We build server and workstation machines around one large processor and need our own tower CPU air cooler for them. The machines run day and night, some of them in offices.

1. Volume and cost: 20,000 coolers a year. This is a mid-priced product. Reliability comes before the lowest price, but we will not pay for show.
2. Cooling: 250 W without a break, with air entering at 35 °C. The processor's lid stays below 80 °C, and the air leaves no more than 20 K warmer.
3. Failure: if any one moving part stops, the machine carries on at 250 W until service, with the lid below 90 °C.
4. Room above the processor's lid, cables excepted: 175 mm high, 145 mm along the processor's long side, 110 mm across it. Air passes straight across the short side.
5. Board parts up to 32 mm above the lid stand outside an area of 120 × 80 mm centred on the socket (120 along the long side).
6. Mass: at most 1.15 kg, without our mounting kit.
7. Processor: LGA4677 package, 77.5 × 56.5 mm. Its carrier stands up to 2.5 mm above the lid and, over the middle 56 mm of the long sides, leaves 54 mm between.
8. Mounting: our sprung bracket kit sits 12 mm above the lid. It is held by four M3 screws on 44 (long side) × 52 mm, which reach 5 mm in.
9. Power: standard four-pin 12 V fan headers, 25 kHz speed control, two speed pulses a turn. At most 5 W in all.
10. Service: anything that wears is changed without tools, with the cooler in place.
11. Life and noise: five years of continuous running, with no hum or rattle in a quiet office.

**Design reasoning**

**What 250 W asks of the air and the metal**

Air at 35 °C weighs about 1.15 kg/m³. A rise of 20 K needs 250 / (1.15 × 1005 × 20) = 10.8 l/s. I aim for 14 l/s, which gives 15.5 K.

The lid may sit 45 K above the incoming air. The heat has to climb from a 56 mm wide package to fins that start above the board parts. Solid copper cannot do it: ten 6 mm rods with 25 W each, over 80 mm, would drop 25 × 0.08 / (390 × 28.3e-6) = 180 K. So the heat travels as vapour in heat pipes.

**One fin tower between two fans**

The failure clause rules out a single fan. Two fans in line, one pushing and one pulling, keep air moving if either stops.

The fan size follows from the room. A 140 mm fan with a clip standing 4.5 mm out on each side is 149 mm wide, over the 145 allowed. A 92 mm fan would have to turn (120/92)³ = 2.2 times as fast for the same flow, which is wrong for an office. I take the standard 120 × 25 mm frame with holes on 105 mm.

A second fin tower is tempting, but another 43 mm of fins on top of 97 mm makes 140 mm, against 110. One tower it is: 43 mm between the fan seats, and 27 mm for each fan with its pads.

**Five pipes, ten legs**

Each U-shaped 6 mm pipe carries 50 W, or 25 W a leg. The supplier has yet to confirm that load for these bends. Under the cover the pipes lie side by side at 6.8 mm. Above, their legs spread to x = ±25, ±35 and ±48.5 mm and stagger across the depth, so that they feed the whole fin. The bend radius is 14 mm. All five are straight over the middle 40 mm, where the cover clamps them. They are bought sealed, charged and bent.

**Copper below, aluminium above**

The base plate is nickel-plated copper, 70 × 56 × 4.5 mm, milled from bar. Its long edges are notched 1.5 mm for the carrier.

The cover over the pipes takes the kit's screws. It holds about 25 cm³ of metal. In copper it would add 156 g and bring the cooler to 1,174 g, over the limit, so it is aluminium 6063. The price is that aluminium shrinks more as the solder cools. I estimate that this bows the contact face about 0.035 mm convex, which the paste must fill.

The cover is H-shaped in plan. Its open ends let it come down over the upright legs. The M3 holes are blind, so that solder stays out of the threads.

**Fifty fins that lock themselves**

The fins are 0.4 mm aluminium at a pitch of 2.2 mm, which leaves gaps of 1.8 mm and gives about 0.45 m² of surface. In copper, the stack's 100 cm³ would add some 630 g.

At 20,000 stacks a year a progressive die pays. It folds flanges that set the pitch and dovetails that lock each fin to the next, so the stack leaves the press in one piece. A keyhole beside each leg admits the needle that lays solder paste. Nickel plating lets aluminium take solder.

**A fan that runs for years on a drop of oil**

Ball bearings would last but add rolling noise. I choose an oil-soaked sintered bronze sleeve, 11 mm long, on a 2.97 mm hardened shaft. A rotor of about 69 g loads it with 0.68 / (3 × 11) = 0.02 MPa, which is very little. What ends such a bearing is lost oil. The brass tube is therefore closed at one end, and at the other a groove in the shaft slings creeping oil into a felt. A magnet behind the thrust pad holds the shaft's tip down, and a split washer keeps the rotor in.

The motor has one coil circuit and four poles. With an even air gap it could park at a dead point. The gap therefore narrows from 1.2 to 0.5 mm along each shoe, so that the rotor parks past that point. The driver board senses the ring magnet, reverses the coil, obeys the speed signal and returns the pulses.

**Blades and frame**

The impeller has nine blades against four struts, so no two blades cross struts in the same position together. The tip gap is 0.5 to 0.7 mm. That small a gap needs a plastic that holds its shape when warm: PPS with 40% glass, moulded over the steel rotor cup. The frame is PBT with 30% glass. Both are injection moulded, which suits 40,000 a year. The blades do not overlap along the axis, so the impeller's mould needs no slides. The frame's waist needs four.

**Holding the fans without screws**

Screws would need a tool and would carry vibration into the fins. Instead, silicone pads cover the frame's corners, and two wire clips hold each fan. A clip hooks into two fan holes, and its middle drops behind a tooth of the fins. Pulling the tab outward frees it. I estimate a pull of 11 N a clip, 5 to 18 N over the tolerances.

**Bought parts**

Heat pipes, wound stators, magnets, felts, washers, thrust pads, oil rings, plugs and the printed paste are bought.

**Order of assembly**

1. Lay the pipes in the plate with solder paste, lower the cover, slide the fins down the legs, feed paste through the keyholes and reflow in a jig.
2. Press the tube into the frame. Add magnet, thrust pad, washer, bearing, felt and oil ring, then the stator with its board, threading the lead through the motor's seat before its plug goes on.
3. Mould the impeller onto the cup, rivet the boss, press in the shaft, glue in the ring magnet, balance with putty and push the rotor in until the washer snaps.
4. Plug in the pads, set the fans against the fins, hook on the clips and print the paste.

**Check against the brief**

1. *Volume:* met; the processes suit 20,000 a year. *Cost:* not costed; parts, tools and labour must be priced before release.
2. *Lid below 80 °C:* to be tested. I estimate 0.145 K/W, so 35 + 36 = 71 °C. *Air rise below 20 K:* to be tested; 15.5 K at 14 l/s.
3. *One fan stopped:* to be tested. Each fan is rated at 28 l/s free and 23 Pa shut off. On a straight line between these, one gives 23 × (1 − 14/28.3) = 11.6 Pa at 14 l/s. The fins take about 7 Pa by estimate, which leaves under 5 Pa for the stopped impeller. I expect a little less than 14 l/s. The 90 °C limit allows 55 / 250 = 0.22 K/W, against the 0.145 estimated with both fans.
4. *Room:* met; 158 high, 129 wide and 99.4 deep over the clips, within 175 × 145 × 110. *Straight air path:* met; both fans' axes run across the short side.
5. *Board parts:* met; outside the 120 × 80 mm area the lowest feature is the fans' pads, 36 mm up against 32.
6. *Mass:* met; 1,018 g of 1,150.
7. *Processor and carrier:* met; the plate is 53 mm wide between its notches, 0.5 mm clear of the carrier on each side, and the cover's lips stay 3 mm up, over its 2.5.
8. *Bracket kit:* met; 5.2 mm of thread for the screws' 5, on 44 × 52 mm at a height of 12 mm.
9. *Power:* met by rating when running; 2 × 1.68 = 3.36 W of 5, with currents still to be measured. Not shown at a standstill: a coil left on takes 12² / 21 = 6.9 W, so the firmware must cut it off. *Header signals:* to be tested; the controller's firmware has yet to run on a board.
10. *Service:* met; a fan comes off with its plug and two clips, though the force on the clips' tabs is still to be measured.
11. *Five years, no hum or rattle:* to be tested; oil loss over long runs, and the sound at working speed.

The weak spots are the bowed contact face, the wide spread of the clips' pull and the untried firmware. The bow's share of the lid's temperature must still be worked out, the clips' bends held closer and the firmware proved on the board.

design.py (build123d, millimetres) builds the pieces and their assembly, and ends with product, the parts list, where each made piece names the folder of its shop programs. Its other words: bodies: what moves as one, the first standing still; joins: how the copies of a body hold; joints: a tree, each at 0 in the pose drawn; flexible: thin and springy; cables: drawn only; order: each copy with the way it comes from, and how far; show: about six seconds of the product at work; set: formed after fitting; flexes: a piece that bends as the hinge; yearly: how many are made in a year; spec: the ratings, loads, sizes and flows of such a product; tools: tool points with their payload.

FILE: design.py
"""Tower CPU air cooler for the LGA4677 socket: five heat pipes, 50 fins, two 120 mm fans."""
from functools import cache
from math import cos, degrees, radians, sin, sqrt, tan

from build123d import *


# Base; heights count from its underside, which mates with the LGA4677 package of 77.5 x 56.5
plate_l, plate_w, plate_t, plate_r = 70, 56, 4.5, 1.5
recess_x, recess_deep, relief_d = 28, 1.5, 4.5  # room for the processor's carrier
cover_w, cover_top, lip_z, lip_y, edge_break = 72, 12, 3, 30, 0.4
saddle_l, window_w, window_r, notch_r, notch_lead = 40, 43, 4, 4.5, 1.5
bracket_thread, bracket_pitch, bracket_holes, thread_deep, core_deep = 3, 0.5, (44, 52), 5.2, 6.1  # M3 for that kit, blind so that no solder gets in
paste_l, paste_w, paste_t, cell_pitch, cell_gap = 56, 42, 0.2, 4.2, 0.5

# Heat pipes: y of the groove, x of the knee, x and y of the legs, z from which these stand upright
pipe_d, pipe_z, pipe_bend, pipe_top, pipe_tip, seat_d = 6, 5, 14, 158, 5, 6.1  # the seats leave room for solder
middle_pipe, wide_pipe, narrow_pipe = (0, 35, 35, 0, 35), (6.8, 32, 48.5, 8, 34.5), (13.6, 51.5, 25, 13, 35.5)
pipes = (middle_pipe, wide_pipe, narrow_pipe)
grooves = sorted({s * p[0] for p in pipes for s in (1, -1)})
legs = sorted({(i * p[2], j * p[3]) for p in pipes for i in (1, -1) for j in (1, -1)})

# Fins
fin_t, fin_pitch, fin_count, stack_top = 0.4, 2.2, 50, 151
stack_w, stack_d, seat_y, flange_x, slot_x, catch_x, catch_y, catch_lean = 125, 45, 21.5, 58.5, 55.5, 61.5, 16, 20
flanges = [(-11, -7), (-6.2, 6.2), (7, 11)]
lock_neck, lock_head, lock_h = 1.4, 2.2, 1  # a dovetail on each outer flange locks into the next fin
seam_w, seam_deep = 0.15, 0.08  # the zipped fins are one solid, and their seams and locks shallow lines on it
feed_w, feed_at = 5.2, 2  # a keyhole beside each leg takes the needle that lays solder paste through all fins, and is wide enough for the collar to run round it
teeth, tooth_pitch, tooth_deep = 4, 8, 2  # on the edges behind the fans

# Fan frame (standard 120 mm fan, holes 4.3 on 105); z runs from its outlet face to its inlet face
fan_z, fan, fan_t, fan_holes, fan_hole_d, flange_t = 96.5, 120, 25, 105, 4.3, 4.5
throat_r, mouth_r, waist_r, root_r, draft = 56.8, 58.3, 59.2, 62, 1
strut_t, strut_angle, strut_side, strut_w, lead_strut_w = 4, 237, 19.5, 5.5, 9
tab_at, tab = 40.5, (6, 5.5)
seat_r, seat_wall, boss_r, board_z = 23.5, 2, 7, 5
channel_w, channel_h, channel_start = 6, 2.5, 6
grip_at, grip_gap, grip_r = (22, 55), 4.7, 2.5  # pairs of ribs that pinch the lead
keeper_at, keeper_w, keeper_reach, keeper_t = 34, 4, 4.5, 1.2  # a finger reaches over the lead, whose wires slip past its tip one by one
post_at, post_d, post_hole = (-6, -16.5), 2, 2.2  # keys the board, and with it the stator
channel_v = strut_side - lead_strut_w / 2

# Corner pads
pad_side, pad_r, pad_arc, pad_end, pad_proud, pad_sunk, pad_round, skirt_t, leaf = 60.4, 7.5, 67, 35, 1, 0.8, 0.8, 2.4, 8.4
peg_d, peg_hole, peg_head, peg_tip, pegs = 2.5, 2.6, 3.2, 1.5, [(54.5, 44), (44, 54.5)]

hub_r, hub_top, hub_low, disc_r, ring_r, ring_w, ring_deep, gate_d, gate_angle = 25.4, 23.5, 6, 10, 21, 3, 0.25, 1.2, 20
putty_r, putty_w, putty_span, putty_deep = 24, 1.2, 24, 2.5  # pockets in the hub's rim, in which the finished rotor is balanced with putty to G6.3
blades, tip_r, tip_angle, sweep_back, span, camber, blade_top = 9, 56.3, 35, 1.45, 29, 0.35, 21.5
blade_widths = (3, 3.9, 3.6, 2.8, 1.8)  # round the hub, from the leading edge down
ribs, rib_w, rib_h, rib_from, rib_span = (41, 45.5, 50), 0.6, 0.3, 9, 14

# The middle of the rotor: the cup's face, the boss's head and the shaft's end
cup_top, boss_d, nose_d, head_t, bore_d = 22, 8.4, 5, 0.8, 3

# Inside of the rotor, and bearing
cup_r, cup_t, cup_low, cup_bend, key_r, key_d, keys = 22.5, 0.8, 9, 2.4, 15, 3, 6
neck_d, neck_play, boss_low = 6, 0.1, 19
journal_d, groove_d, groove_z, groove_w, shaft_low = 2.97, 2.1, 4.6, 1.3, 3
press_d, pilot_d, pilot_l = 3.02, 2.85, 0.8  # H7/s6 in the boss; the tapered end leads in, and leaves the boss's thin nose unstretched
tube_d, tube_seat_d, tube_flange_d, tube_floor, tube_top, well_d, tight = 9, 10, 12, 1, 18, 5.1, 0.05
bearing_d, bearing_tight, vents, vent_r = 7, 0.03, 3, 0.4  # H7/r7 in the tube, which closes the bore a little; the vents let air out and oil back
ledge_z, film_t, magnet_d, magnet_t, tip_round, lead_in = 5, 0.5, 5, 1.5, 1.2, 0.3
washer_d, washer_hole, washer_t, washer_slit = 6.5, 2.7, 0.25, 0.3  # it has room in the tube to spread over the shaft's tip
felt_hole, felt_t, oil_ring_hole, oil_ring_t = 4, 1, 3.2, 0.5  # the ring closes the tube's mouth over a felt that stores oil
sling_d, sling_w = 2.5, 0.7  # a groove throws creeping oil off the shaft into the felt, which wicks it back to the bearing
bearing_low, bearing_top = ledge_z + film_t, tube_top - oil_ring_t - felt_t
sling_z = bearing_top + (felt_t - sling_w) / 2

# Motor, board and lead
ring_t, ring_h, core_low, core_h = 2, 9.5, 10, 6  # the core sits below the magnet's middle, and draws the shaft onto its thrust pad
air_gaps, shoe_span = (1.2, 0.5), 82  # the gap narrows along each shoe the way the rotor turns, and parks it past the dead point
hall_r, hall_angle = 18.5, 42  # under the magnet's edge, 4 degrees ahead of where the coil's torque changes sign
poles, shoe_r, pole_w, coil_r, coil, pin_d, glue_play = 4, 16.7, 4, 11.5, (9, 9, 8.5), 0.8, 0.1
sleeve_r, sleeve_lip, sleeve_hole = 6.5, 0.6, 5
board_r, board_t, board_hole, coil_pins, pin_hole = 21.5, 1, 9.5, [(-8, 0), (8, 0)], 1
lead_u, lead_pitch, wire_d, plug, plug_pitch = 9, 2, 1.2, (10.5, 12.5, 5), 2.54  # standard four-pin fan plug (Molex 47054)
plug_rib, plug_ramp = (0.9, 7, 1), (2.5, 0.8)  # two ribs straddle the header's tongue at pins 1 to 3 (on the right, seen from the wires with the ribs up), and the ramp catches behind it

# Fan clips
clip_d, clip_bend, clip_preload = 1.2, 2.4, 16  # preload: degrees by which each arm's root and ear are bent further than they sit; about 11 N a clip
hook_off, hook_angle = 1.5, -60  # where each hook bears on the wall of its hole
hook_l, clip_x, wrap_l, elbow, ear, ear_z = 5.5, 61.4, 7.5, (58.5, 31.5), (64, 30.5), 19.5
clip_catch = [(63, ear_z), (60, 16.5), (60, 12)]  # x, z: it jogs in behind the fins' tooth, since the bend's radius needs room
clip_tab = [(62, 8, 12), (62, 8, 5.5), (63.5, 2.5, 5.5)]  # the stepped finger tab, clear of the flanges


def polar(r, angle):
    return r * cos(radians(angle)), r * sin(radians(angle))


def on_strut(u, v, z=0):
    """A point u along the wide strut and v across it."""
    return Vector(u, v, z).rotate(Axis.Z, strut_angle)


def turned(*corners):
    """Revolves an outline of (r, z) about z."""
    with BuildPart() as body:
        with BuildSketch(Plane.XZ):
            Polygon(*corners, align=None)
        revolve()
    return body.part


def rod(corners, d, bend):
    with BuildPart() as body:
        with BuildLine() as path:
            FilletPolyline(*corners, radius=bend)
        with BuildSketch(Plane(path.line @ 0, z_dir=path.line % 0)):
            Circle(d / 2)
        sweep(path=path.line)
    return body.part


def make_base_plate():
    with BuildPart() as plate:
        with BuildSketch():
            RectangleRounded(plate_l, plate_w, plate_r)
            with GridLocations(0, plate_w, 1, 2):
                Rectangle(2 * recess_x, 2 * recess_deep, mode=Mode.SUBTRACT)
            with GridLocations(2 * recess_x, plate_w - recess_deep, 2, 2):
                Circle(relief_d / 2, mode=Mode.SUBTRACT)
        extrude(amount=plate_t)
        with Locations([(0, y, pipe_z) for y in grooves]):
            Cylinder(seat_d / 2, plate_l, rotation=(0, 90, 0), mode=Mode.SUBTRACT)
    return plate.part


@cache
def cover_outline():
    with BuildSketch() as outline:
        Rectangle(plate_l, cover_w)
        with GridLocations(2 * plate_l - saddle_l, 0, 2, 1):
            RectangleRounded(2 * (plate_l - saddle_l), window_w, window_r, mode=Mode.SUBTRACT)
        with GridLocations(0, cover_w, 1, 2):
            SlotCenterToCenter(2 * notch_lead, 2 * notch_r, rotation=90, mode=Mode.SUBTRACT)
        fillet(outline.vertices().filter_by(lambda v: abs(v.X) < 2 * notch_r and abs(v.Y) > cover_w / 2 - 0.1), notch_lead - 0.5)
    return outline.face()


def make_base_cover():
    with BuildPart() as cover:
        extrude(cover_outline().moved(Pos(Z=lip_z)), cover_top - lip_z, dir=(0, 0, 1))
        chamfer(cover.edges().group_by(Axis.Z)[-1], edge_break)
        Box(plate_l, 2 * lip_y, 2 * plate_t, mode=Mode.SUBTRACT)
        with BuildSketch(Plane.YZ):
            with Locations([(y, pipe_z - seat_d / 2) for y in grooves]):
                SlotCenterToCenter(seat_d, seat_d, rotation=90)
        extrude(amount=plate_l / 2, both=True, mode=Mode.SUBTRACT)
        with Locations((0, 0, cover_top)), GridLocations(*bracket_holes, 2, 2):
            Hole(bracket_thread / 2, thread_deep)
            Hole((bracket_thread - bracket_pitch) / 2, core_deep)
    return cover.part


def make_heat_pipe(groove_y, knee_x, leg_x, leg_y, upright_z):
    """Bought sealed and bent; its wick and vapour room are left undrawn."""
    half = [(knee_x, groove_y, pipe_z), *[(leg_x, leg_y, upright_z)] * (knee_x != leg_x), (leg_x, leg_y, pipe_top - pipe_tip)]
    tube = rod([(-x, y, z) for x, y, z in half[::-1]] + half, pipe_d, pipe_bend)
    with BuildPart() as pipe:
        add(tube)
        with Locations([(x, leg_y, pipe_top - pipe_tip / 2) for x in (leg_x, -leg_x)]):
            Cone(pipe_d / 2, pipe_d / 5, pipe_tip)  # swaged and welded ends
    return pipe.part


def catch_face(x):
    """y of the leaning tooth that holds a clip."""
    return catch_y + (catch_x - x) * tan(radians(catch_lean))


def fin_outline():
    lip_x = pad_side + 0.6
    quarter = [(flange_x, flanges[-1][1]), (slot_x, flanges[-1][1]), (slot_x, catch_face(slot_x)), (catch_x, catch_y),
               (stack_w / 2, seat_y - 0.5), (stack_w / 2, stack_d / 2), (lip_x, stack_d / 2), (lip_x, seat_y)]
    quarter += [((k + 1) * tooth_pitch / 2, seat_y - tooth_deep * (k % 2)) for k in range(2 * teeth, -1, -1)]
    half = quarter + [(0, seat_y - tooth_deep)] + [(-x, y) for x, y in quarter[::-1]]
    return half + [(-x, -y) for x, y in half]


def keyhole(wall=0):
    with BuildSketch() as hole:
        Circle(seat_d / 2 + wall)
        SlotCenterPoint((0, -feed_at / 2), (0, -feed_at), feed_w + 2 * wall)
    return hole.sketch


def fin_seam():
    """The line along which a fin's flanges meet the next fin, round the dovetail on each outer flange."""
    reach, middle = flanges[-1][1] + 1, sum(flanges[-1]) / 2
    lock = [(-lock_neck / 2, 0), (-lock_head / 2, lock_h), (lock_head / 2, lock_h), (lock_neck / 2, 0)]
    with BuildSketch() as seam:
        with BuildLine():
            Polyline((-reach, 0), *[(y + dy, z) for y in (-middle, middle) for dy, z in lock], (reach, 0))
            offset(amount=seam_w / 2, kind=Kind.INTERSECTION)
        make_face()
    return seam.sketch


def make_fin_stack():
    """Built upside down, as it leaves the press: z = 0 is the top fin's face."""
    collar, hole, seam = keyhole(fin_t), keyhole(), fin_seam()
    with BuildPart() as stack:
        with BuildSketch(*[Plane.XY.offset(k * fin_pitch) for k in range(fin_count)]):
            Polygon(*fin_outline(), align=None)
        extrude(amount=fin_t)
        with BuildSketch():  # flanges and collars reach from fin to fin
            for y0, y1 in flanges:
                with Locations([(s * (flange_x - fin_t / 2), (y0 + y1) / 2) for s in (1, -1)]):
                    Rectangle(fin_t, y1 - y0)
            with Locations(legs):
                add(collar)
        extrude(amount=fin_count * fin_pitch)
        with BuildSketch(), Locations(legs):
            add(hole)
        extrude(amount=fin_count * fin_pitch, mode=Mode.SUBTRACT)
        with BuildSketch(Plane.YZ.offset(flange_x - seam_deep), Plane.YZ.offset(-flange_x)):
            with Locations([(0, k * fin_pitch) for k in range(1, fin_count)]):
                add(seam)
        extrude(amount=seam_deep, dir=(1, 0, 0), mode=Mode.SUBTRACT)
    return stack.part


def make_thermal_paste():
    column = cell_pitch * sqrt(3) / 2
    with BuildPart() as paste:
        with BuildSketch():
            with Locations([(i * column, (j + i % 2 / 2) * cell_pitch) for i in range(-8, 9) for j in range(-5, 6)]):
                RegularPolygon((cell_pitch - cell_gap) / 2, 6, major_radius=False)
            RectangleRounded(paste_l, paste_w, 2, mode=Mode.INTERSECT)
        extrude(amount=-paste_t)
    return paste.part


@cache
def pad_face():
    """The part of a pad that is sunk into the flange, with its leaf-shaped window."""
    inner = pad_side - skirt_t
    with BuildSketch() as window:
        with Locations((fan_holes / 2, fan_holes / 2)):
            Circle(leaf / 2)
            with Locations((leaf / 4, -leaf / 4), (-leaf / 4, leaf / 4)):
                Rectangle(leaf / 2, leaf / 2)
    with BuildSketch() as face:
        Rectangle(inner, inner, align=Align.MIN)
        Circle(pad_arc, mode=Mode.SUBTRACT)
        add(window.sketch, mode=Mode.SUBTRACT)
    return face.sketch


@cache
def frame_blank():
    """The frame's outside: two flanges, set back for the pads' skirts, and the waist between them."""
    far, slope = fan * 0.75, (fan * 0.75 - root_r) * tan(radians(draft))
    waist = turned((far, flange_t - slope), (far, fan_t - flange_t + slope), (root_r, fan_t - flange_t), (waist_r, fan_t / 2),
                   (waist_r, flange_t + 3), (root_r, flange_t))
    with BuildPart() as blank:
        with BuildSketch():
            RectangleRounded(2 * (pad_side - skirt_t), 2 * (pad_side - skirt_t), pad_r - skirt_t)
            Rectangle(fan, 2 * pad_end)
            Rectangle(2 * pad_end, fan)
        extrude(amount=fan_t)
        add(waist, mode=Mode.SUBTRACT)
    return blank.part


@cache
def lead_channel():
    with BuildPart() as channel:
        with BuildSketch(Plane.XY.rotated((0, 0, strut_angle))):
            with Locations((channel_start + fan / 2, channel_v)):
                RectangleRounded(fan, channel_w, 1)
            with Locations([(u, channel_v) for u in grip_at]), GridLocations(0, grip_gap + 2 * grip_r, 1, 2):
                Circle(grip_r, mode=Mode.SUBTRACT)
        extrude(amount=channel_h, taper=3 * draft)
    return channel.part


@cache
def keeper():
    """The finger over the lead's channel, and the window above it through which the mould's core forms its face."""
    with BuildPart() as block:
        with BuildSketch(Plane.XY.rotated((0, 0, strut_angle))):
            with Locations((keeper_at, channel_v - (channel_w - keeper_reach) / 2)):
                Rectangle(keeper_w, keeper_reach + 0.2)
        extrude(amount=board_z, taper=-3 * draft)
    return [split(block.part, Plane.XY.offset(keeper_t), keep, mode=Mode.PRIVATE) for keep in (Keep.BOTTOM, Keep.TOP)]


def make_fan_frame():
    blank, channel, lean = frame_blank(), lead_channel(), tan(radians(draft))
    inlet = [(mouth_r - 0.45 * k - dr, fan_t - 0.8 * k - dz) for k in range(3) for dr, dz in ((0, 0), (0.1, 0.7))]
    throat = turned((0, 0), (mouth_r, 0), (throat_r, strut_t), (throat_r + 0.17, fan_t - 2.4), *inlet[::-1], (0, fan_t))
    pocket = turned((boss_r, seat_wall), (seat_r - seat_wall, seat_wall), (seat_r - seat_wall + strut_t * lean, board_z), (boss_r - strut_t * lean, board_z))
    face, (finger, window) = pad_face(), keeper()
    with BuildPart() as frame:
        add(blank)
        add(throat, mode=Mode.SUBTRACT)
        with BuildSketch(Plane.XY.offset(strut_t).rotated((0, 0, strut_angle))):
            Circle(seat_r)
            with PolarLocations(0, 4):
                with Locations((fan / 4, strut_side - strut_w / 2)):
                    Rectangle(fan / 2, strut_w)
            with Locations((fan / 4, channel_v)):
                Rectangle(fan / 2, lead_strut_w)
            Circle(waist_r - 0.5, mode=Mode.INTERSECT)
        extrude(amount=-strut_t, taper=draft)
        with Locations(Pos(on_strut(tab_at, channel_v - (lead_strut_w + tab[1] - 1) / 2, (strut_t + channel_h) / 2)) * Rot(Z=strut_angle)):
            Box(tab[0], tab[1] + 1, strut_t - channel_h)
        with Locations((0, 0, board_z / 2)):
            Cylinder(boss_r + 1, board_z)
        add(pocket, mode=Mode.SUBTRACT)
        with BuildSketch(Plane.XY.offset(seat_wall)), Locations(post_at):
            Circle(post_d / 2)
        extrude(amount=board_z + board_t - seat_wall, taper=draft / 2)
        add(channel, mode=Mode.SUBTRACT)
        add(window, mode=Mode.SUBTRACT)
        add(finger)
        Hole(tube_seat_d / 2)
        Cylinder(tube_flange_d / 2 + 0.2, 2 * tube_floor, mode=Mode.SUBTRACT)
        with BuildSketch(Plane.XY, Plane.XY.offset(fan_t - pad_sunk)):
            with PolarLocations(0, 4):
                add(face)
        extrude(amount=pad_sunk, mode=Mode.SUBTRACT)
        with GridLocations(fan_holes, fan_holes, 2, 2):
            Hole(fan_hole_d / 2)
        with Locations(Pos(Z=fan_t - pad_sunk), Pos(Z=pad_sunk) * Rot(X=180)), PolarLocations(0, 4), Locations(pegs):
            CounterSinkHole(peg_hole / 2, peg_head / 2, fan_t / 2, 60)
    return frame.part


def make_corner_pad():
    """z = 0 lies in the frame's face."""
    face, inner = pad_face(), pad_side - skirt_t
    peg = turned((0, -flange_t - peg_tip), (peg_d / 2 - 0.3, -flange_t - peg_tip), (peg_head / 2, -flange_t - 0.4), (peg_head / 2, -flange_t + 0.1),
                 (peg_d / 2, -flange_t + 0.1), (peg_d / 2, 0), (0, 0))
    with BuildPart() as pad:
        with BuildSketch(Plane.XY.offset(-flange_t)):
            RectangleRounded(2 * pad_side, 2 * pad_side, pad_r)
        extrude(amount=flange_t + pad_proud)
        fillet(pad.edges().group_by(Axis.Z)[-1], pad_round)
        with BuildSketch(Plane.XY.offset(-flange_t)):
            with Locations((pad_end, pad_end)):
                Rectangle(fan / 2, fan / 2, align=Align.MIN)
            RectangleRounded(2 * inner, 2 * inner, pad_r - skirt_t, mode=Mode.SUBTRACT)
        skirt = extrude(amount=fan_t, mode=Mode.PRIVATE)
        add(skirt + extrude(face.moved(Pos(Z=-pad_sunk)), fan_t, dir=(0, 0, 1), mode=Mode.PRIVATE), mode=Mode.INTERSECT)
        with Locations(pegs):
            add(peg)
    return pad.part


def strip(z, ahead, behind, outer=tip_r + 1.5, inner=cup_r + 1):
    """A level section between two blade spirals; ahead and behind are (degrees, mm) forward of the leading edge."""
    radii = [inner + (outer - inner) * k / 7 for k in range(8)]
    front, back = ([(*polar(r, a + degrees(mm / r) - sweep_back * (tip_r - r)), z) for r in radii] for a, mm in (ahead, behind))
    return Face(Wire([Edge.make_spline([*map(Vector, front)]), Edge.make_line(front[-1], back[-1]),
                      Edge.make_spline([*map(Vector, back[::-1])]), Edge.make_line(back[0], front[0])]))


def blade_levels():
    """Height, lag behind the leading edge and width of each section of a blade."""
    steps = [k / (len(blade_widths) - 1) for k in range(len(blade_widths))]
    return [(blade_top - s * (blade_top - hub_low), span * (s + camber * s * (1 - s)), w) for s, w in zip(steps, blade_widths)]


def under_blade(beyond=0):
    """The room under a blade, from its middle to just ahead of its leading edge; beyond shifts it backward."""
    return loft([strip(z, (1.5 + 4 * (blade_top - z) / (blade_top - hub_low), -beyond), (-lag, -w / 4 - 10 * beyond), tip_r + 4, cup_r + 1.5) for z, lag, w in blade_levels()])


def make_blade():
    with BuildPart() as blade:
        sheet = loft([strip(z, (-lag, w / 2), (-lag, -w / 2)) for z, lag, w in blade_levels()])
        with BuildSketch():
            for r in ribs:
                SlotArc(Edge.make_circle(r, start_angle=(a := -sweep_back * (tip_r - r) - rib_from) - rib_span, end_angle=a), rib_w)
        add(extrude(amount=fan_t, mode=Mode.PRIVATE) & sheet.moved(Pos(Z=rib_h)))
        extrude(strip(0, (span / 2, 0), (0, 0), tip_r + 3), fan_t, dir=(0, 0, 1), mode=Mode.SUBTRACT)  # blunt leading edge
        Cylinder(tip_r, 2 * fan_t, mode=Mode.INTERSECT)
    return blade.part


def make_rotor_cup():
    with BuildPart() as cup:
        with Locations((0, 0, (cup_low + cup_top) / 2)):
            Cylinder(cup_r, cup_top - cup_low)
        fillet(cup.edges().sort_by(Axis.Z)[-1], cup_bend + cup_t)
        offset(amount=-cup_t, openings=cup.faces().sort_by(Axis.Z)[0])
        Hole(neck_d / 2)
        with PolarLocations(key_r, keys):
            Hole(key_d / 2)
    return cup.part


def make_impeller():
    blade, lean = make_blade(), 0.6 * tan(radians(draft))
    flare = under_blade() & turned((cup_r + 2, hub_low), (hub_r + 0.02, hub_low), (hub_r + (hub_top - hub_low) * lean, hub_top), (cup_r + 2, hub_top))  # the hub's draft turns round under each blade
    key = turned((0, cup_top), (key_d / 2, cup_top), (key_d / 2, cup_top - cup_t), (key_d / 2 + 1, cup_top - cup_t), (key_d / 2 + 0.8, cup_top - cup_t - 1), (0, cup_top - cup_t - 1))
    with BuildPart() as impeller:
        with BuildSketch(Plane.XZ) as hub:
            Polygon((cup_r + 0.1, hub_low), (hub_r, hub_low), (hub_r - (hub_top - hub_low) * lean, hub_top), (disc_r + 0.3, hub_top), (disc_r, cup_top),
                    (cup_r, cup_top), (cup_r, cup_low), align=None)
            fillet(hub.vertices().sort_by_distance((cup_r, cup_top))[0], cup_bend + cup_t)
            fillet(hub.vertices().sort_by_distance((hub_r, hub_top))[0], 1.5)
            with Locations((ring_r, hub_top)):
                Rectangle(ring_w, 2 * ring_deep, mode=Mode.SUBTRACT)
        revolve()
        with PolarLocations(key_r, keys):  # heads that lock the hub through the cup's holes
            add(key)
        with Locations((0, 0, hub_top - ring_deep / 2)), PolarLocations(ring_r, blades, start_angle=gate_angle):
            Cylinder(gate_d / 2, ring_deep)  # stubs of the pin gates, one to a blade, sunk in their ring
        with PolarLocations(0, blades, start_angle=tip_angle):
            add(blade + flare)
        with BuildSketch(Plane.XY.offset(hub_low)), PolarLocations(0, blades, start_angle=gate_angle):
            SlotArc(Edge.make_circle(putty_r, start_angle=-putty_span / 2, end_angle=putty_span / 2), putty_w)
        extrude(amount=putty_deep, mode=Mode.SUBTRACT)
    return impeller.part


def make_shaft_boss(riveted=True):
    """Before riveting, neck, head and nose are one collar that slips through the cup; it is upset round a pin that keeps the bore, and centres it on the cup's wall."""
    steps = [(neck_d, cup_t), (boss_d, head_t), (nose_d, hub_top - cup_top - head_t)]
    if not riveted:
        collar = neck_d - neck_play
        steps = [(collar, sum((d**2 - bore_d**2) * h for d, h in steps) / (collar**2 - bore_d**2))]
    with BuildPart() as boss:
        z = boss_low
        for d, h in [(boss_d, cup_top - cup_t - boss_low), *steps]:
            with Locations((0, 0, z + h / 2)):
                Cylinder(d / 2, h)
            z += h
        Hole(bore_d / 2, z)
    return boss.part


def shaft_seat():
    return [(press_d / 2, boss_low), (press_d / 2, hub_top - pilot_l), (pilot_d / 2, hub_top)]

def make_shaft():
    r = journal_d / 2
    with BuildPart() as shaft:
        with BuildSketch(Plane.XZ) as outline:
            Polygon((0, shaft_low), (r, shaft_low), (r, boss_low), *shaft_seat(), (0, hub_top), align=None)
            fillet(outline.vertices().sort_by_distance((r, shaft_low))[0], tip_round)
            with Locations((groove_d / 2, groove_z)):
                Rectangle(r, groove_w, align=Align.MIN, mode=Mode.SUBTRACT)
            with Locations((sling_d / 2, sling_z)):
                Rectangle(r, sling_w, align=Align.MIN, mode=Mode.SUBTRACT)
        revolve()
    return shaft.part


def tube_outside():
    """The seat in the frame is knurled, and drawn plain."""
    seat = (tube_seat_d + tight) / 2
    return [(tube_flange_d / 2, tube_floor), (seat, tube_floor), (seat, board_z - lead_in), (seat - lead_in, board_z),
            (tube_d / 2, board_z), (tube_d / 2, tube_top - lead_in), (tube_d / 2 - lead_in, tube_top)]


def tube_bore():
    return [(bearing_d / 2 + lead_in, tube_top), (bearing_d / 2, tube_top - lead_in), (bearing_d / 2, ledge_z), (well_d / 2, ledge_z)]


def make_bearing_tube():
    return turned((0, 0), (tube_flange_d / 2, 0), *tube_outside(), *tube_bore(), (well_d / 2, tube_floor), (0, tube_floor))


def make_ring(outer, inner, low, high):
    with BuildPart() as ring:
        with BuildSketch(Plane.XY.offset(low)):
            Circle(outer / 2)
            if inner:
                Circle(inner / 2, mode=Mode.SUBTRACT)
        extrude(amount=high - low)
    return ring.part


def make_sleeve_bearing(stock=0):
    """stock: what sizing takes off each diameter. Each chamfer ends in a flat, for the punch's edge."""
    r, bore, low, top = (bearing_d + bearing_tight + stock) / 2, (bore_d - stock) / 2, bearing_low, bearing_top
    land, edge = r - lead_in / 2, r - 1.5 * lead_in
    blank = turned((bore, low), (edge, low), (land, low + lead_in), (r, low + lead_in), (r, top - lead_in), (land, top - lead_in), (edge, top), (bore, top))
    with BuildPart() as bearing:
        add(blank)
        with PolarLocations(bearing_d / 2, vents):
            Hole(vent_r, top)
    return bearing.part


def make_oil_felt():
    return make_ring(bearing_d, felt_hole, bearing_top, bearing_top + felt_t)


def make_oil_ring():
    return make_ring(bearing_d, oil_ring_hole, 0, oil_ring_t)


def make_ring_magnet():
    return make_ring(2 * (cup_r - cup_t) - tight, 2 * (cup_r - cup_t - ring_t), cup_low, cup_low + ring_h)


def make_stabilising_magnet():
    return make_ring(magnet_d, 0, 0, magnet_t)


def make_thrust_pad():
    return make_ring(magnet_d, 0, shaft_low - film_t, shaft_low)


def make_lock_washer():
    with BuildPart() as washer:
        with BuildSketch(Plane.XY.offset(ledge_z)):
            Circle(washer_d / 2)
            Circle(washer_hole / 2, mode=Mode.SUBTRACT)
            Rectangle(washer_d, washer_slit, align=(Align.MIN, Align.CENTER), mode=Mode.SUBTRACT)
        extrude(amount=washer_t)
    return washer.part


def make_fan_motor_stator():
    heel, toe = (cup_r - cup_t - ring_t - gap for gap in air_gaps)
    with BuildSketch() as pole:
        with BuildLine():
            outer = ThreePointArc(polar(heel, -shoe_span / 2), ((heel + toe) / 2, 0), polar(toe, shoe_span / 2))
            inner = CenterArc((0, 0), shoe_r, -shoe_span / 2, shoe_span)
            for end in (0, 1):
                Line(outer @ end, inner @ end)
        make_face()
        Rectangle(shoe_r + 1, pole_w, align=(Align.MIN, Align.CENTER))
    with BuildPart() as stator:
        with BuildSketch(Plane.XY.offset(core_low)), PolarLocations(0, poles):
            add(pole.sketch)
        extrude(amount=core_h)
        with Locations((0, 0, core_low + core_h / 2)), PolarLocations(coil_r, poles):
            Box(*coil)
        with BuildSketch(Plane.XY.offset(board_z + board_t)):  # the insulator's sleeve, whose lip shuts the oil ring in
            Circle(sleeve_r)
        extrude(amount=tube_top + sleeve_lip - board_z - board_t)
        with BuildSketch(Plane.XY.offset(board_z - board_t)), Locations(coil_pins):
            Circle(pin_d / 2)
        extrude(amount=core_low - board_z)
        Hole((tube_d + glue_play) / 2, tube_top)
        Hole(sleeve_hole / 2, cup_top)
    return stator.part


def lead_pads(z=0):
    return [on_strut(lead_u, channel_v + (k - 1.5) * lead_pitch, z) for k in range(4)]


def make_driver_board():
    with BuildPart() as board:
        with BuildSketch():
            Circle(board_r)
            Circle(board_hole / 2, mode=Mode.SUBTRACT)
            with Locations(coil_pins + lead_pads()):
                Circle(pin_hole / 2, mode=Mode.SUBTRACT)
            with Locations(post_at):
                Circle(post_hole / 2, mode=Mode.SUBTRACT)
        extrude(amount=board_t)
    return board.part


def make_fan_plug():
    with BuildPart() as body:
        Box(*plug, align=(Align.CENTER, Align.MIN, Align.MIN))
        with Locations((0, plug[1], plug[2] / 2)), GridLocations(plug_pitch, 0, 4, 1):
            Box(wire_d, plug[1], wire_d, mode=Mode.SUBTRACT)
        with Locations((plug_pitch / 2, plug[1], plug[2])), GridLocations(2 * plug_pitch + plug_rib[0] + 0.2, 0, 2, 1):
            Box(*plug_rib, align=(Align.CENTER, Align.MAX, Align.MIN))
        with BuildSketch(Plane.YZ.offset(plug_pitch / 2)), Locations((plug[1] - plug_ramp[0] / 2, plug[2])):
            Trapezoid(*plug_ramp, 45, 30, align=(Align.CENTER, Align.MIN))
        extrude(amount=plug_pitch + plug_rib[0] / 2, both=True)
    return body.part


def clip_corners():
    """Hook, arm, ear, the length that drops behind the fins' tooth, and the finger tab; z = 0 is the fan's axis."""
    face = seat_y + fan_t + 2 * pad_proud + clip_d / 2
    hook_x, hook_z = (fan_holes / 2 + off for off in polar(hook_off, hook_angle))
    half = [(hook_x, face - hook_l, hook_z), (hook_x, face, hook_z), (clip_x, face, hook_z), (clip_x, face - wrap_l, hook_z), (*elbow, ear_z), (*ear, ear_z)]
    half += [(x, catch_face(x) - clip_d / 2 / cos(radians(catch_lean)), z) for x, z in clip_catch] + clip_tab
    return half + [(x, y, -z) for x, y, z in half[::-1]]


def make_fan_clip():
    return rod(clip_corners(), clip_d, clip_bend)


base = Pos(Z=paste_t)
fans = [base * Pos(0, y, fan_z) * Rot(X=90) * Rot(Z=turn) for y, turn in ((-seat_y - pad_proud, 0), (seat_y + pad_proud + fan_t, -90))]
corners = [face * Rot(Z=90 * k) for face in (Pos(Z=fan_t), Rot(X=180)) for k in range(4)]
clips = [base * Pos(Z=fan_z) * Rot(Z=a) * Rot(Y=b) for a in (180, 0) for b in (0, 180)]
plugs = [Pos(-46, 40), Pos(-66, 62)]

if __name__ == "__main__":
    wide, narrow = make_heat_pipe(*wide_pipe), make_heat_pipe(*narrow_pipe)
    frame, pad, clip, impeller, cup = make_fan_frame(), make_corner_pad(), make_fan_clip(), make_impeller(), make_rotor_cup()
    boss, shaft, tube, bearing = make_shaft_boss(), make_shaft(), make_bearing_tube(), make_sleeve_bearing()
    stator, board, fan_plug = make_fan_motor_stator(), make_driver_board(), make_fan_plug()
    ring, magnet, thrust, washer = make_ring_magnet(), make_stabilising_magnet(), make_thrust_pad(), make_lock_washer()
    felt, oil_ring = make_oil_felt(), make_oil_ring()
    assembly = Compound(children=[
        base * make_base_plate(),  # Base plate-1
        base * make_base_cover(),  # Base cover-1
        base * make_heat_pipe(*middle_pipe),  # Middle heat pipe-1
        *[base * Rot(Z=a) * wide for a in (0, 180)],  # Wide heat pipe
        *[base * Rot(Z=a) * narrow for a in (0, 180)],  # Narrow heat pipe
        base * Pos(Z=stack_top) * Rot(X=180) * make_fin_stack(),  # Fin stack-1
        base * make_thermal_paste(),  # Thermal paste-1
        *[at * frame for at in fans],  # Fan frame
        *[at * corner * pad for at in fans for corner in corners],  # Corner pad
        *[at * impeller for at in fans],  # Impeller
        *[at * cup for at in fans],  # Rotor cup
        *[at * boss for at in fans],  # Shaft boss
        *[at * shaft for at in fans],  # Shaft
        *[at * ring for at in fans],  # Ring magnet
        *[at * tube for at in fans],  # Bearing tube
        *[at * bearing for at in fans],  # Sleeve bearing
        *[at * felt for at in fans],  # Oil felt
        *[at * Pos(Z=tube_top - oil_ring_t) * oil_ring for at in fans],  # Oil ring
        *[at * washer for at in fans],  # Lock washer
        *[at * thrust for at in fans],  # Thrust pad
        *[at * Pos(Z=tube_floor) * magnet for at in fans],  # Stabilising magnet
        *[at * stator for at in fans],  # Fan motor stator
        *[at * Pos(Z=board_z) * board for at in fans],  # Driver board
        *[at * fan_plug for at in plugs],  # Fan plug
        *[at * clip for at in clips],  # Fan clip
    ])

tower_pipes = ["Middle heat pipe-1", "Wide heat pipe-1", "Wide heat pipe-2", "Narrow heat pipe-1", "Narrow heat pipe-2"]
front, back, up = [0, -1, 0], [0, 1, 0], [0, 0, 1]


def pads_of(n, first=1, last=8):
    return [f"Corner pad-{8 * (n - 1) + k}" for k in range(first, last + 1)]


def fan_joins(n):
    pairs = [("Impeller", "Rotor cup", "overmould"), ("Shaft boss", "Rotor cup", "stake"), ("Shaft", "Shaft boss", "press"), ("Ring magnet", "Rotor cup", "glue"),
             ("Bearing tube", "Fan frame", "press"), ("Sleeve bearing", "Bearing tube", "press"), ("Stabilising magnet", "Bearing tube", "glue"),
             ("Fan motor stator", "Bearing tube", "glue"), ("Driver board", "Fan motor stator", "solder")]
    return ([[f"{a}-{n}", f"{b}-{n}", how] for a, b, how in pairs] + [[pad, f"Fan frame-{n}", "snap"] for pad in pads_of(n)]
            # A clip snaps behind the fins' tooth; in the frame its ends are only hooked
            + [[f"Fan clip-{k}", other, "snap"] for k in (2 * n - 1, 2 * n) for other in (f"Fan frame-{n}", "Fin stack-1")])


def fan_steps(n):
    def put(name, way=None, travel=30):
        return {"put": [name if name[0] == "@" else f"{name}-{n}"]} | ({"from": way, "travel": travel} if way else {})

    return [{"group": f"rotor {n}", "steps": [put("Rotor cup"), put("Impeller", front), put("Shaft boss", back), put("Shaft", back), put("Ring magnet", back)]},
            {"group": f"motor {n}", "steps": [put("Driver board"), put("Fan motor stator", front)]},
            {"group": f"fan {n}", "steps": [
                put("Fan frame"), put("Bearing tube", back),
                *[put(name, front) for name in ("Stabilising magnet", "Thrust pad", "Lock washer", "Sleeve bearing", "Oil felt", "Oil ring", f"@motor {n}", f"@rotor {n}")],
                {"put": pads_of(n, 1, 4), "from": front, "travel": 10}, {"put": pads_of(n, 5, 8), "from": back, "travel": 10}]},
            put(f"@fan {n}", (front, back)[n - 1]),
            # A clip's hooks go into the fan's holes first, and its middle is then drawn back over the tooth
            *[{"put": [f"Fan clip-{k}"], "from": [(-1) ** (k + n + 1), 0, 0], "travel": 20} for k in (2 * n - 1, 2 * n)]]


def lead(n, k):
    """One of four wires, side by side: from its pad, under the finger of the wide strut's channel, then down to its plug behind the cooler.
    Its crimped terminal is threaded through the motor's seat before the plug's housing goes on"""
    at, side, under_fins = fans[n], (k - 1.5) * wire_d, stack_top - fin_count * fin_pitch - 2

    def spot(point, way):
        return ["tower", list((at * Pos(point)).position), list((at * Pos(way)).position - at.position)]

    along, end = on_strut(1, 0), plugs[n].position
    hang = [[([-17 + side, -12, under_fins], back), ([-17 + side, 12, under_fins], back), ([-28, 19.5 + side, under_fins - 2], [-1, 0, 0]), ([end.X - side, 26, 16], [0, 0, -1])],
            [([end.X, 48 + side, fan_z], [0, 0, -1]), ([end.X - side, 48, 20], [0, 0, -1])]][n]
    return {"d": wire_d, "finish": "black plastic", "through": [
        spot(lead_pads(board_z)[k], (0, 0, -1)), *[spot(on_strut(u, channel_v + side, channel_h - wire_d / 2), along) for u in (lead_u + 7, fan / 2)],
        *[["tower", point, way] for point, way in hang], ["tower", [end.X - (k - 1.5) * plug_pitch, end.Y, plug[2] / 2], back]]}


def pipe_piece(length, grams):
    return {"bought": f"heat pipe 6 x {length}, sintered wick, nickel-plated, bent", "material": "copper", "finish": "nickel", "grams": grams}


product = {
    "name": "Tower CPU air cooler",
    "yearly": 20000,
    "pieces": {
        "Base plate": {"folder": "base_plate", "material": "copper", "finish": "nickel"},
        "Base cover": {"folder": "base_cover", "material": "aluminium 6063-T6", "finish": "nickel"},
        "Fin stack": {"folder": "fin_stack", "material": "aluminium 1050-H14", "finish": "nickel"},
        "Middle heat pipe": pipe_piece(365, 29),
        "Wide heat pipe": pipe_piece(375, 30),
        "Narrow heat pipe": pipe_piece(370, 30),
        "Thermal paste": {"bought": "thermal paste 8 W/mK, printed 56 x 42 x 0.2", "material": "silicone", "finish": "#8f95a8 plastic", "grams": 1},  # a filled grease
        "Fan frame": {"folder": "fan_frame", "material": "PBT-GF30", "finish": "#e6ceb0 plastic"},
        "Corner pad": {"folder": "corner_pad", "material": "silicone", "finish": "#722f25 rubber"},
        "Impeller": {"folder": "impeller", "material": "PPS-GF40", "finish": "#8a5046 plastic"},
        "Rotor cup": {"folder": "rotor_cup", "material": "steel DC01", "finish": "zinc steel"},
        "Shaft boss": {"folder": "shaft_boss", "material": "brass C260", "finish": "brass", "set": True},
        "Shaft": {"folder": "shaft", "material": "stainless steel 420", "finish": "stainless steel"},
        "Ring magnet": {"bought": "ring magnet 43.4 x 39.4 x 9.5, bonded ferrite, Br 0.24 T, four poles", "finish": "black plastic", "grams": 9},  # a rubber-bonded strip rolled into a ring
        "Bearing tube": {"folder": "bearing_tube", "material": "brass C360", "finish": "brass"},
        "Sleeve bearing": {"folder": "sleeve_bearing", "material": "sintered bronze", "finish": "bronze"},
        "Oil felt": {"bought": "felt washer 4 x 7 x 1, soaked in bearing oil", "material": "felt", "finish": "white felt"},
        "Oil ring": {"bought": "NYLON M3"},
        "Lock washer": {"bought": "split washer 2.7 x 6.5 x 0.25, polyamide film", "material": "PA6", "finish": "black plastic", "flexible": True},
        "Thrust pad": {"bought": "thrust disc 5 x 0.5, polyamide film", "material": "PA6", "finish": "black plastic"},
        "Stabilising magnet": {"bought": "MAGNET 5x1.5"},
        # Flow and pressure are the rating of the fan that it is wound for; core, copper wire and insulator are one solid
        "Fan motor stator": {"bought": "wound stator 38.4 x 6, 12 insulated laminations of 0.5, four tapered poles of 210 turns, 21 ohm, for a fan 120 x 25 12 V 1.68 W 60 CFM 23 Pa",
                             "material": "electrical steel M400-50A", "finish": "copper", "grams": 45},
        "Driver board": {"folder": "driver_board", "material": "FR4", "finish": "green plastic"},
        "Fan plug": {"bought": "keyed fan plug, 4 pins at 2.54, with crimp terminals", "material": "PA6", "finish": "black plastic", "grams": 1},
        "Fan clip": {"folder": "fan_clip", "material": "stainless spring steel 301", "finish": "stainless steel", "flexible": True},
    },
    "bodies": {"tower": ["Base plate-1"], **{f"clip {k}": [f"Fan clip-{k}"] for k in range(1, 5)},
               **{f"rotor {n}": [f"{name}-{n}" for name in ("Impeller", "Rotor cup", "Shaft boss", "Shaft", "Ring magnet")] for n in (1, 2)}},
    "joins": [*[[pipe, other, "solder"] for pipe in tower_pipes for other in ("Base plate-1", "Base cover-1", "Fin stack-1")],  # tin-bismuth on nickel, laid in grooves and keyholes and reflowed in a jig
              ["Base cover-1", "Base plate-1", "solder"],
              ["Thermal paste-1", "Base plate-1", "glue"],  # it only clings, and never sets
              *fan_joins(1), *fan_joins(2)],
    "joints": [*[{"name": name, "type": "hinge", "on": "tower", "moves": f"rotor {n + 1}", "at": list(fans[n].position), "axis": front}
                 for n, name in enumerate(("front fan", "rear fan"))],
               # A clip has no pivot: its arms bend as the tab is pulled back and outward
               *[{"name": f"clip {k}", "type": "hinge", "on": "tower", "moves": f"clip {k}", "flexes": f"Fan clip-{k}", "range": [0, 8],
                  "at": list((at * Pos(clip_corners()[2][:2])).position), "axis": list(Plane(at).z_dir)} for k, at in enumerate(clips, 1)]],
    "cables": [lead(n, k) for n in (0, 1) for k in range(4)],
    "order": [{"group": "sink", "steps": [{"put": ["Base plate-1"]}, *[{"put": [pipe], "from": up, "travel": 160} for pipe in tower_pipes],
                                          {"put": ["Base cover-1"], "from": up, "travel": 160}, {"put": ["Fin stack-1"], "from": up, "travel": 125}]},
              {"put": ["@sink"]}, *fan_steps(1), *fan_steps(2), {"put": ["Fan plug-1", "Fan plug-2"], "from": back, "travel": 20},
              {"put": ["Thermal paste-1"], "from": [0, 0, -1], "travel": 10}],
    "show": [{"move": {"front fan": 2160, "rear fan": 2160}, "seconds": 6, "steady": True}],
    "spec": {"size": [125, 97, 158], "grams": 1018, "volts": 12, "watts": 3.36,  # size without clips and leads; watts of both fans
             "mates": [["Base plate-1", "LGA4677"], ["Fan frame-1", "fan 120"]],
             "swap": {"pull": front, "grip": "Fan clip-1", "release": "clip 1", "tools": False},  # a fan's swap, which takes both its clips; the cooler itself lifts off with its socket kit
             "air": {"in": front, "watts": 250, "rise": 15, "inlet": 35}},
}
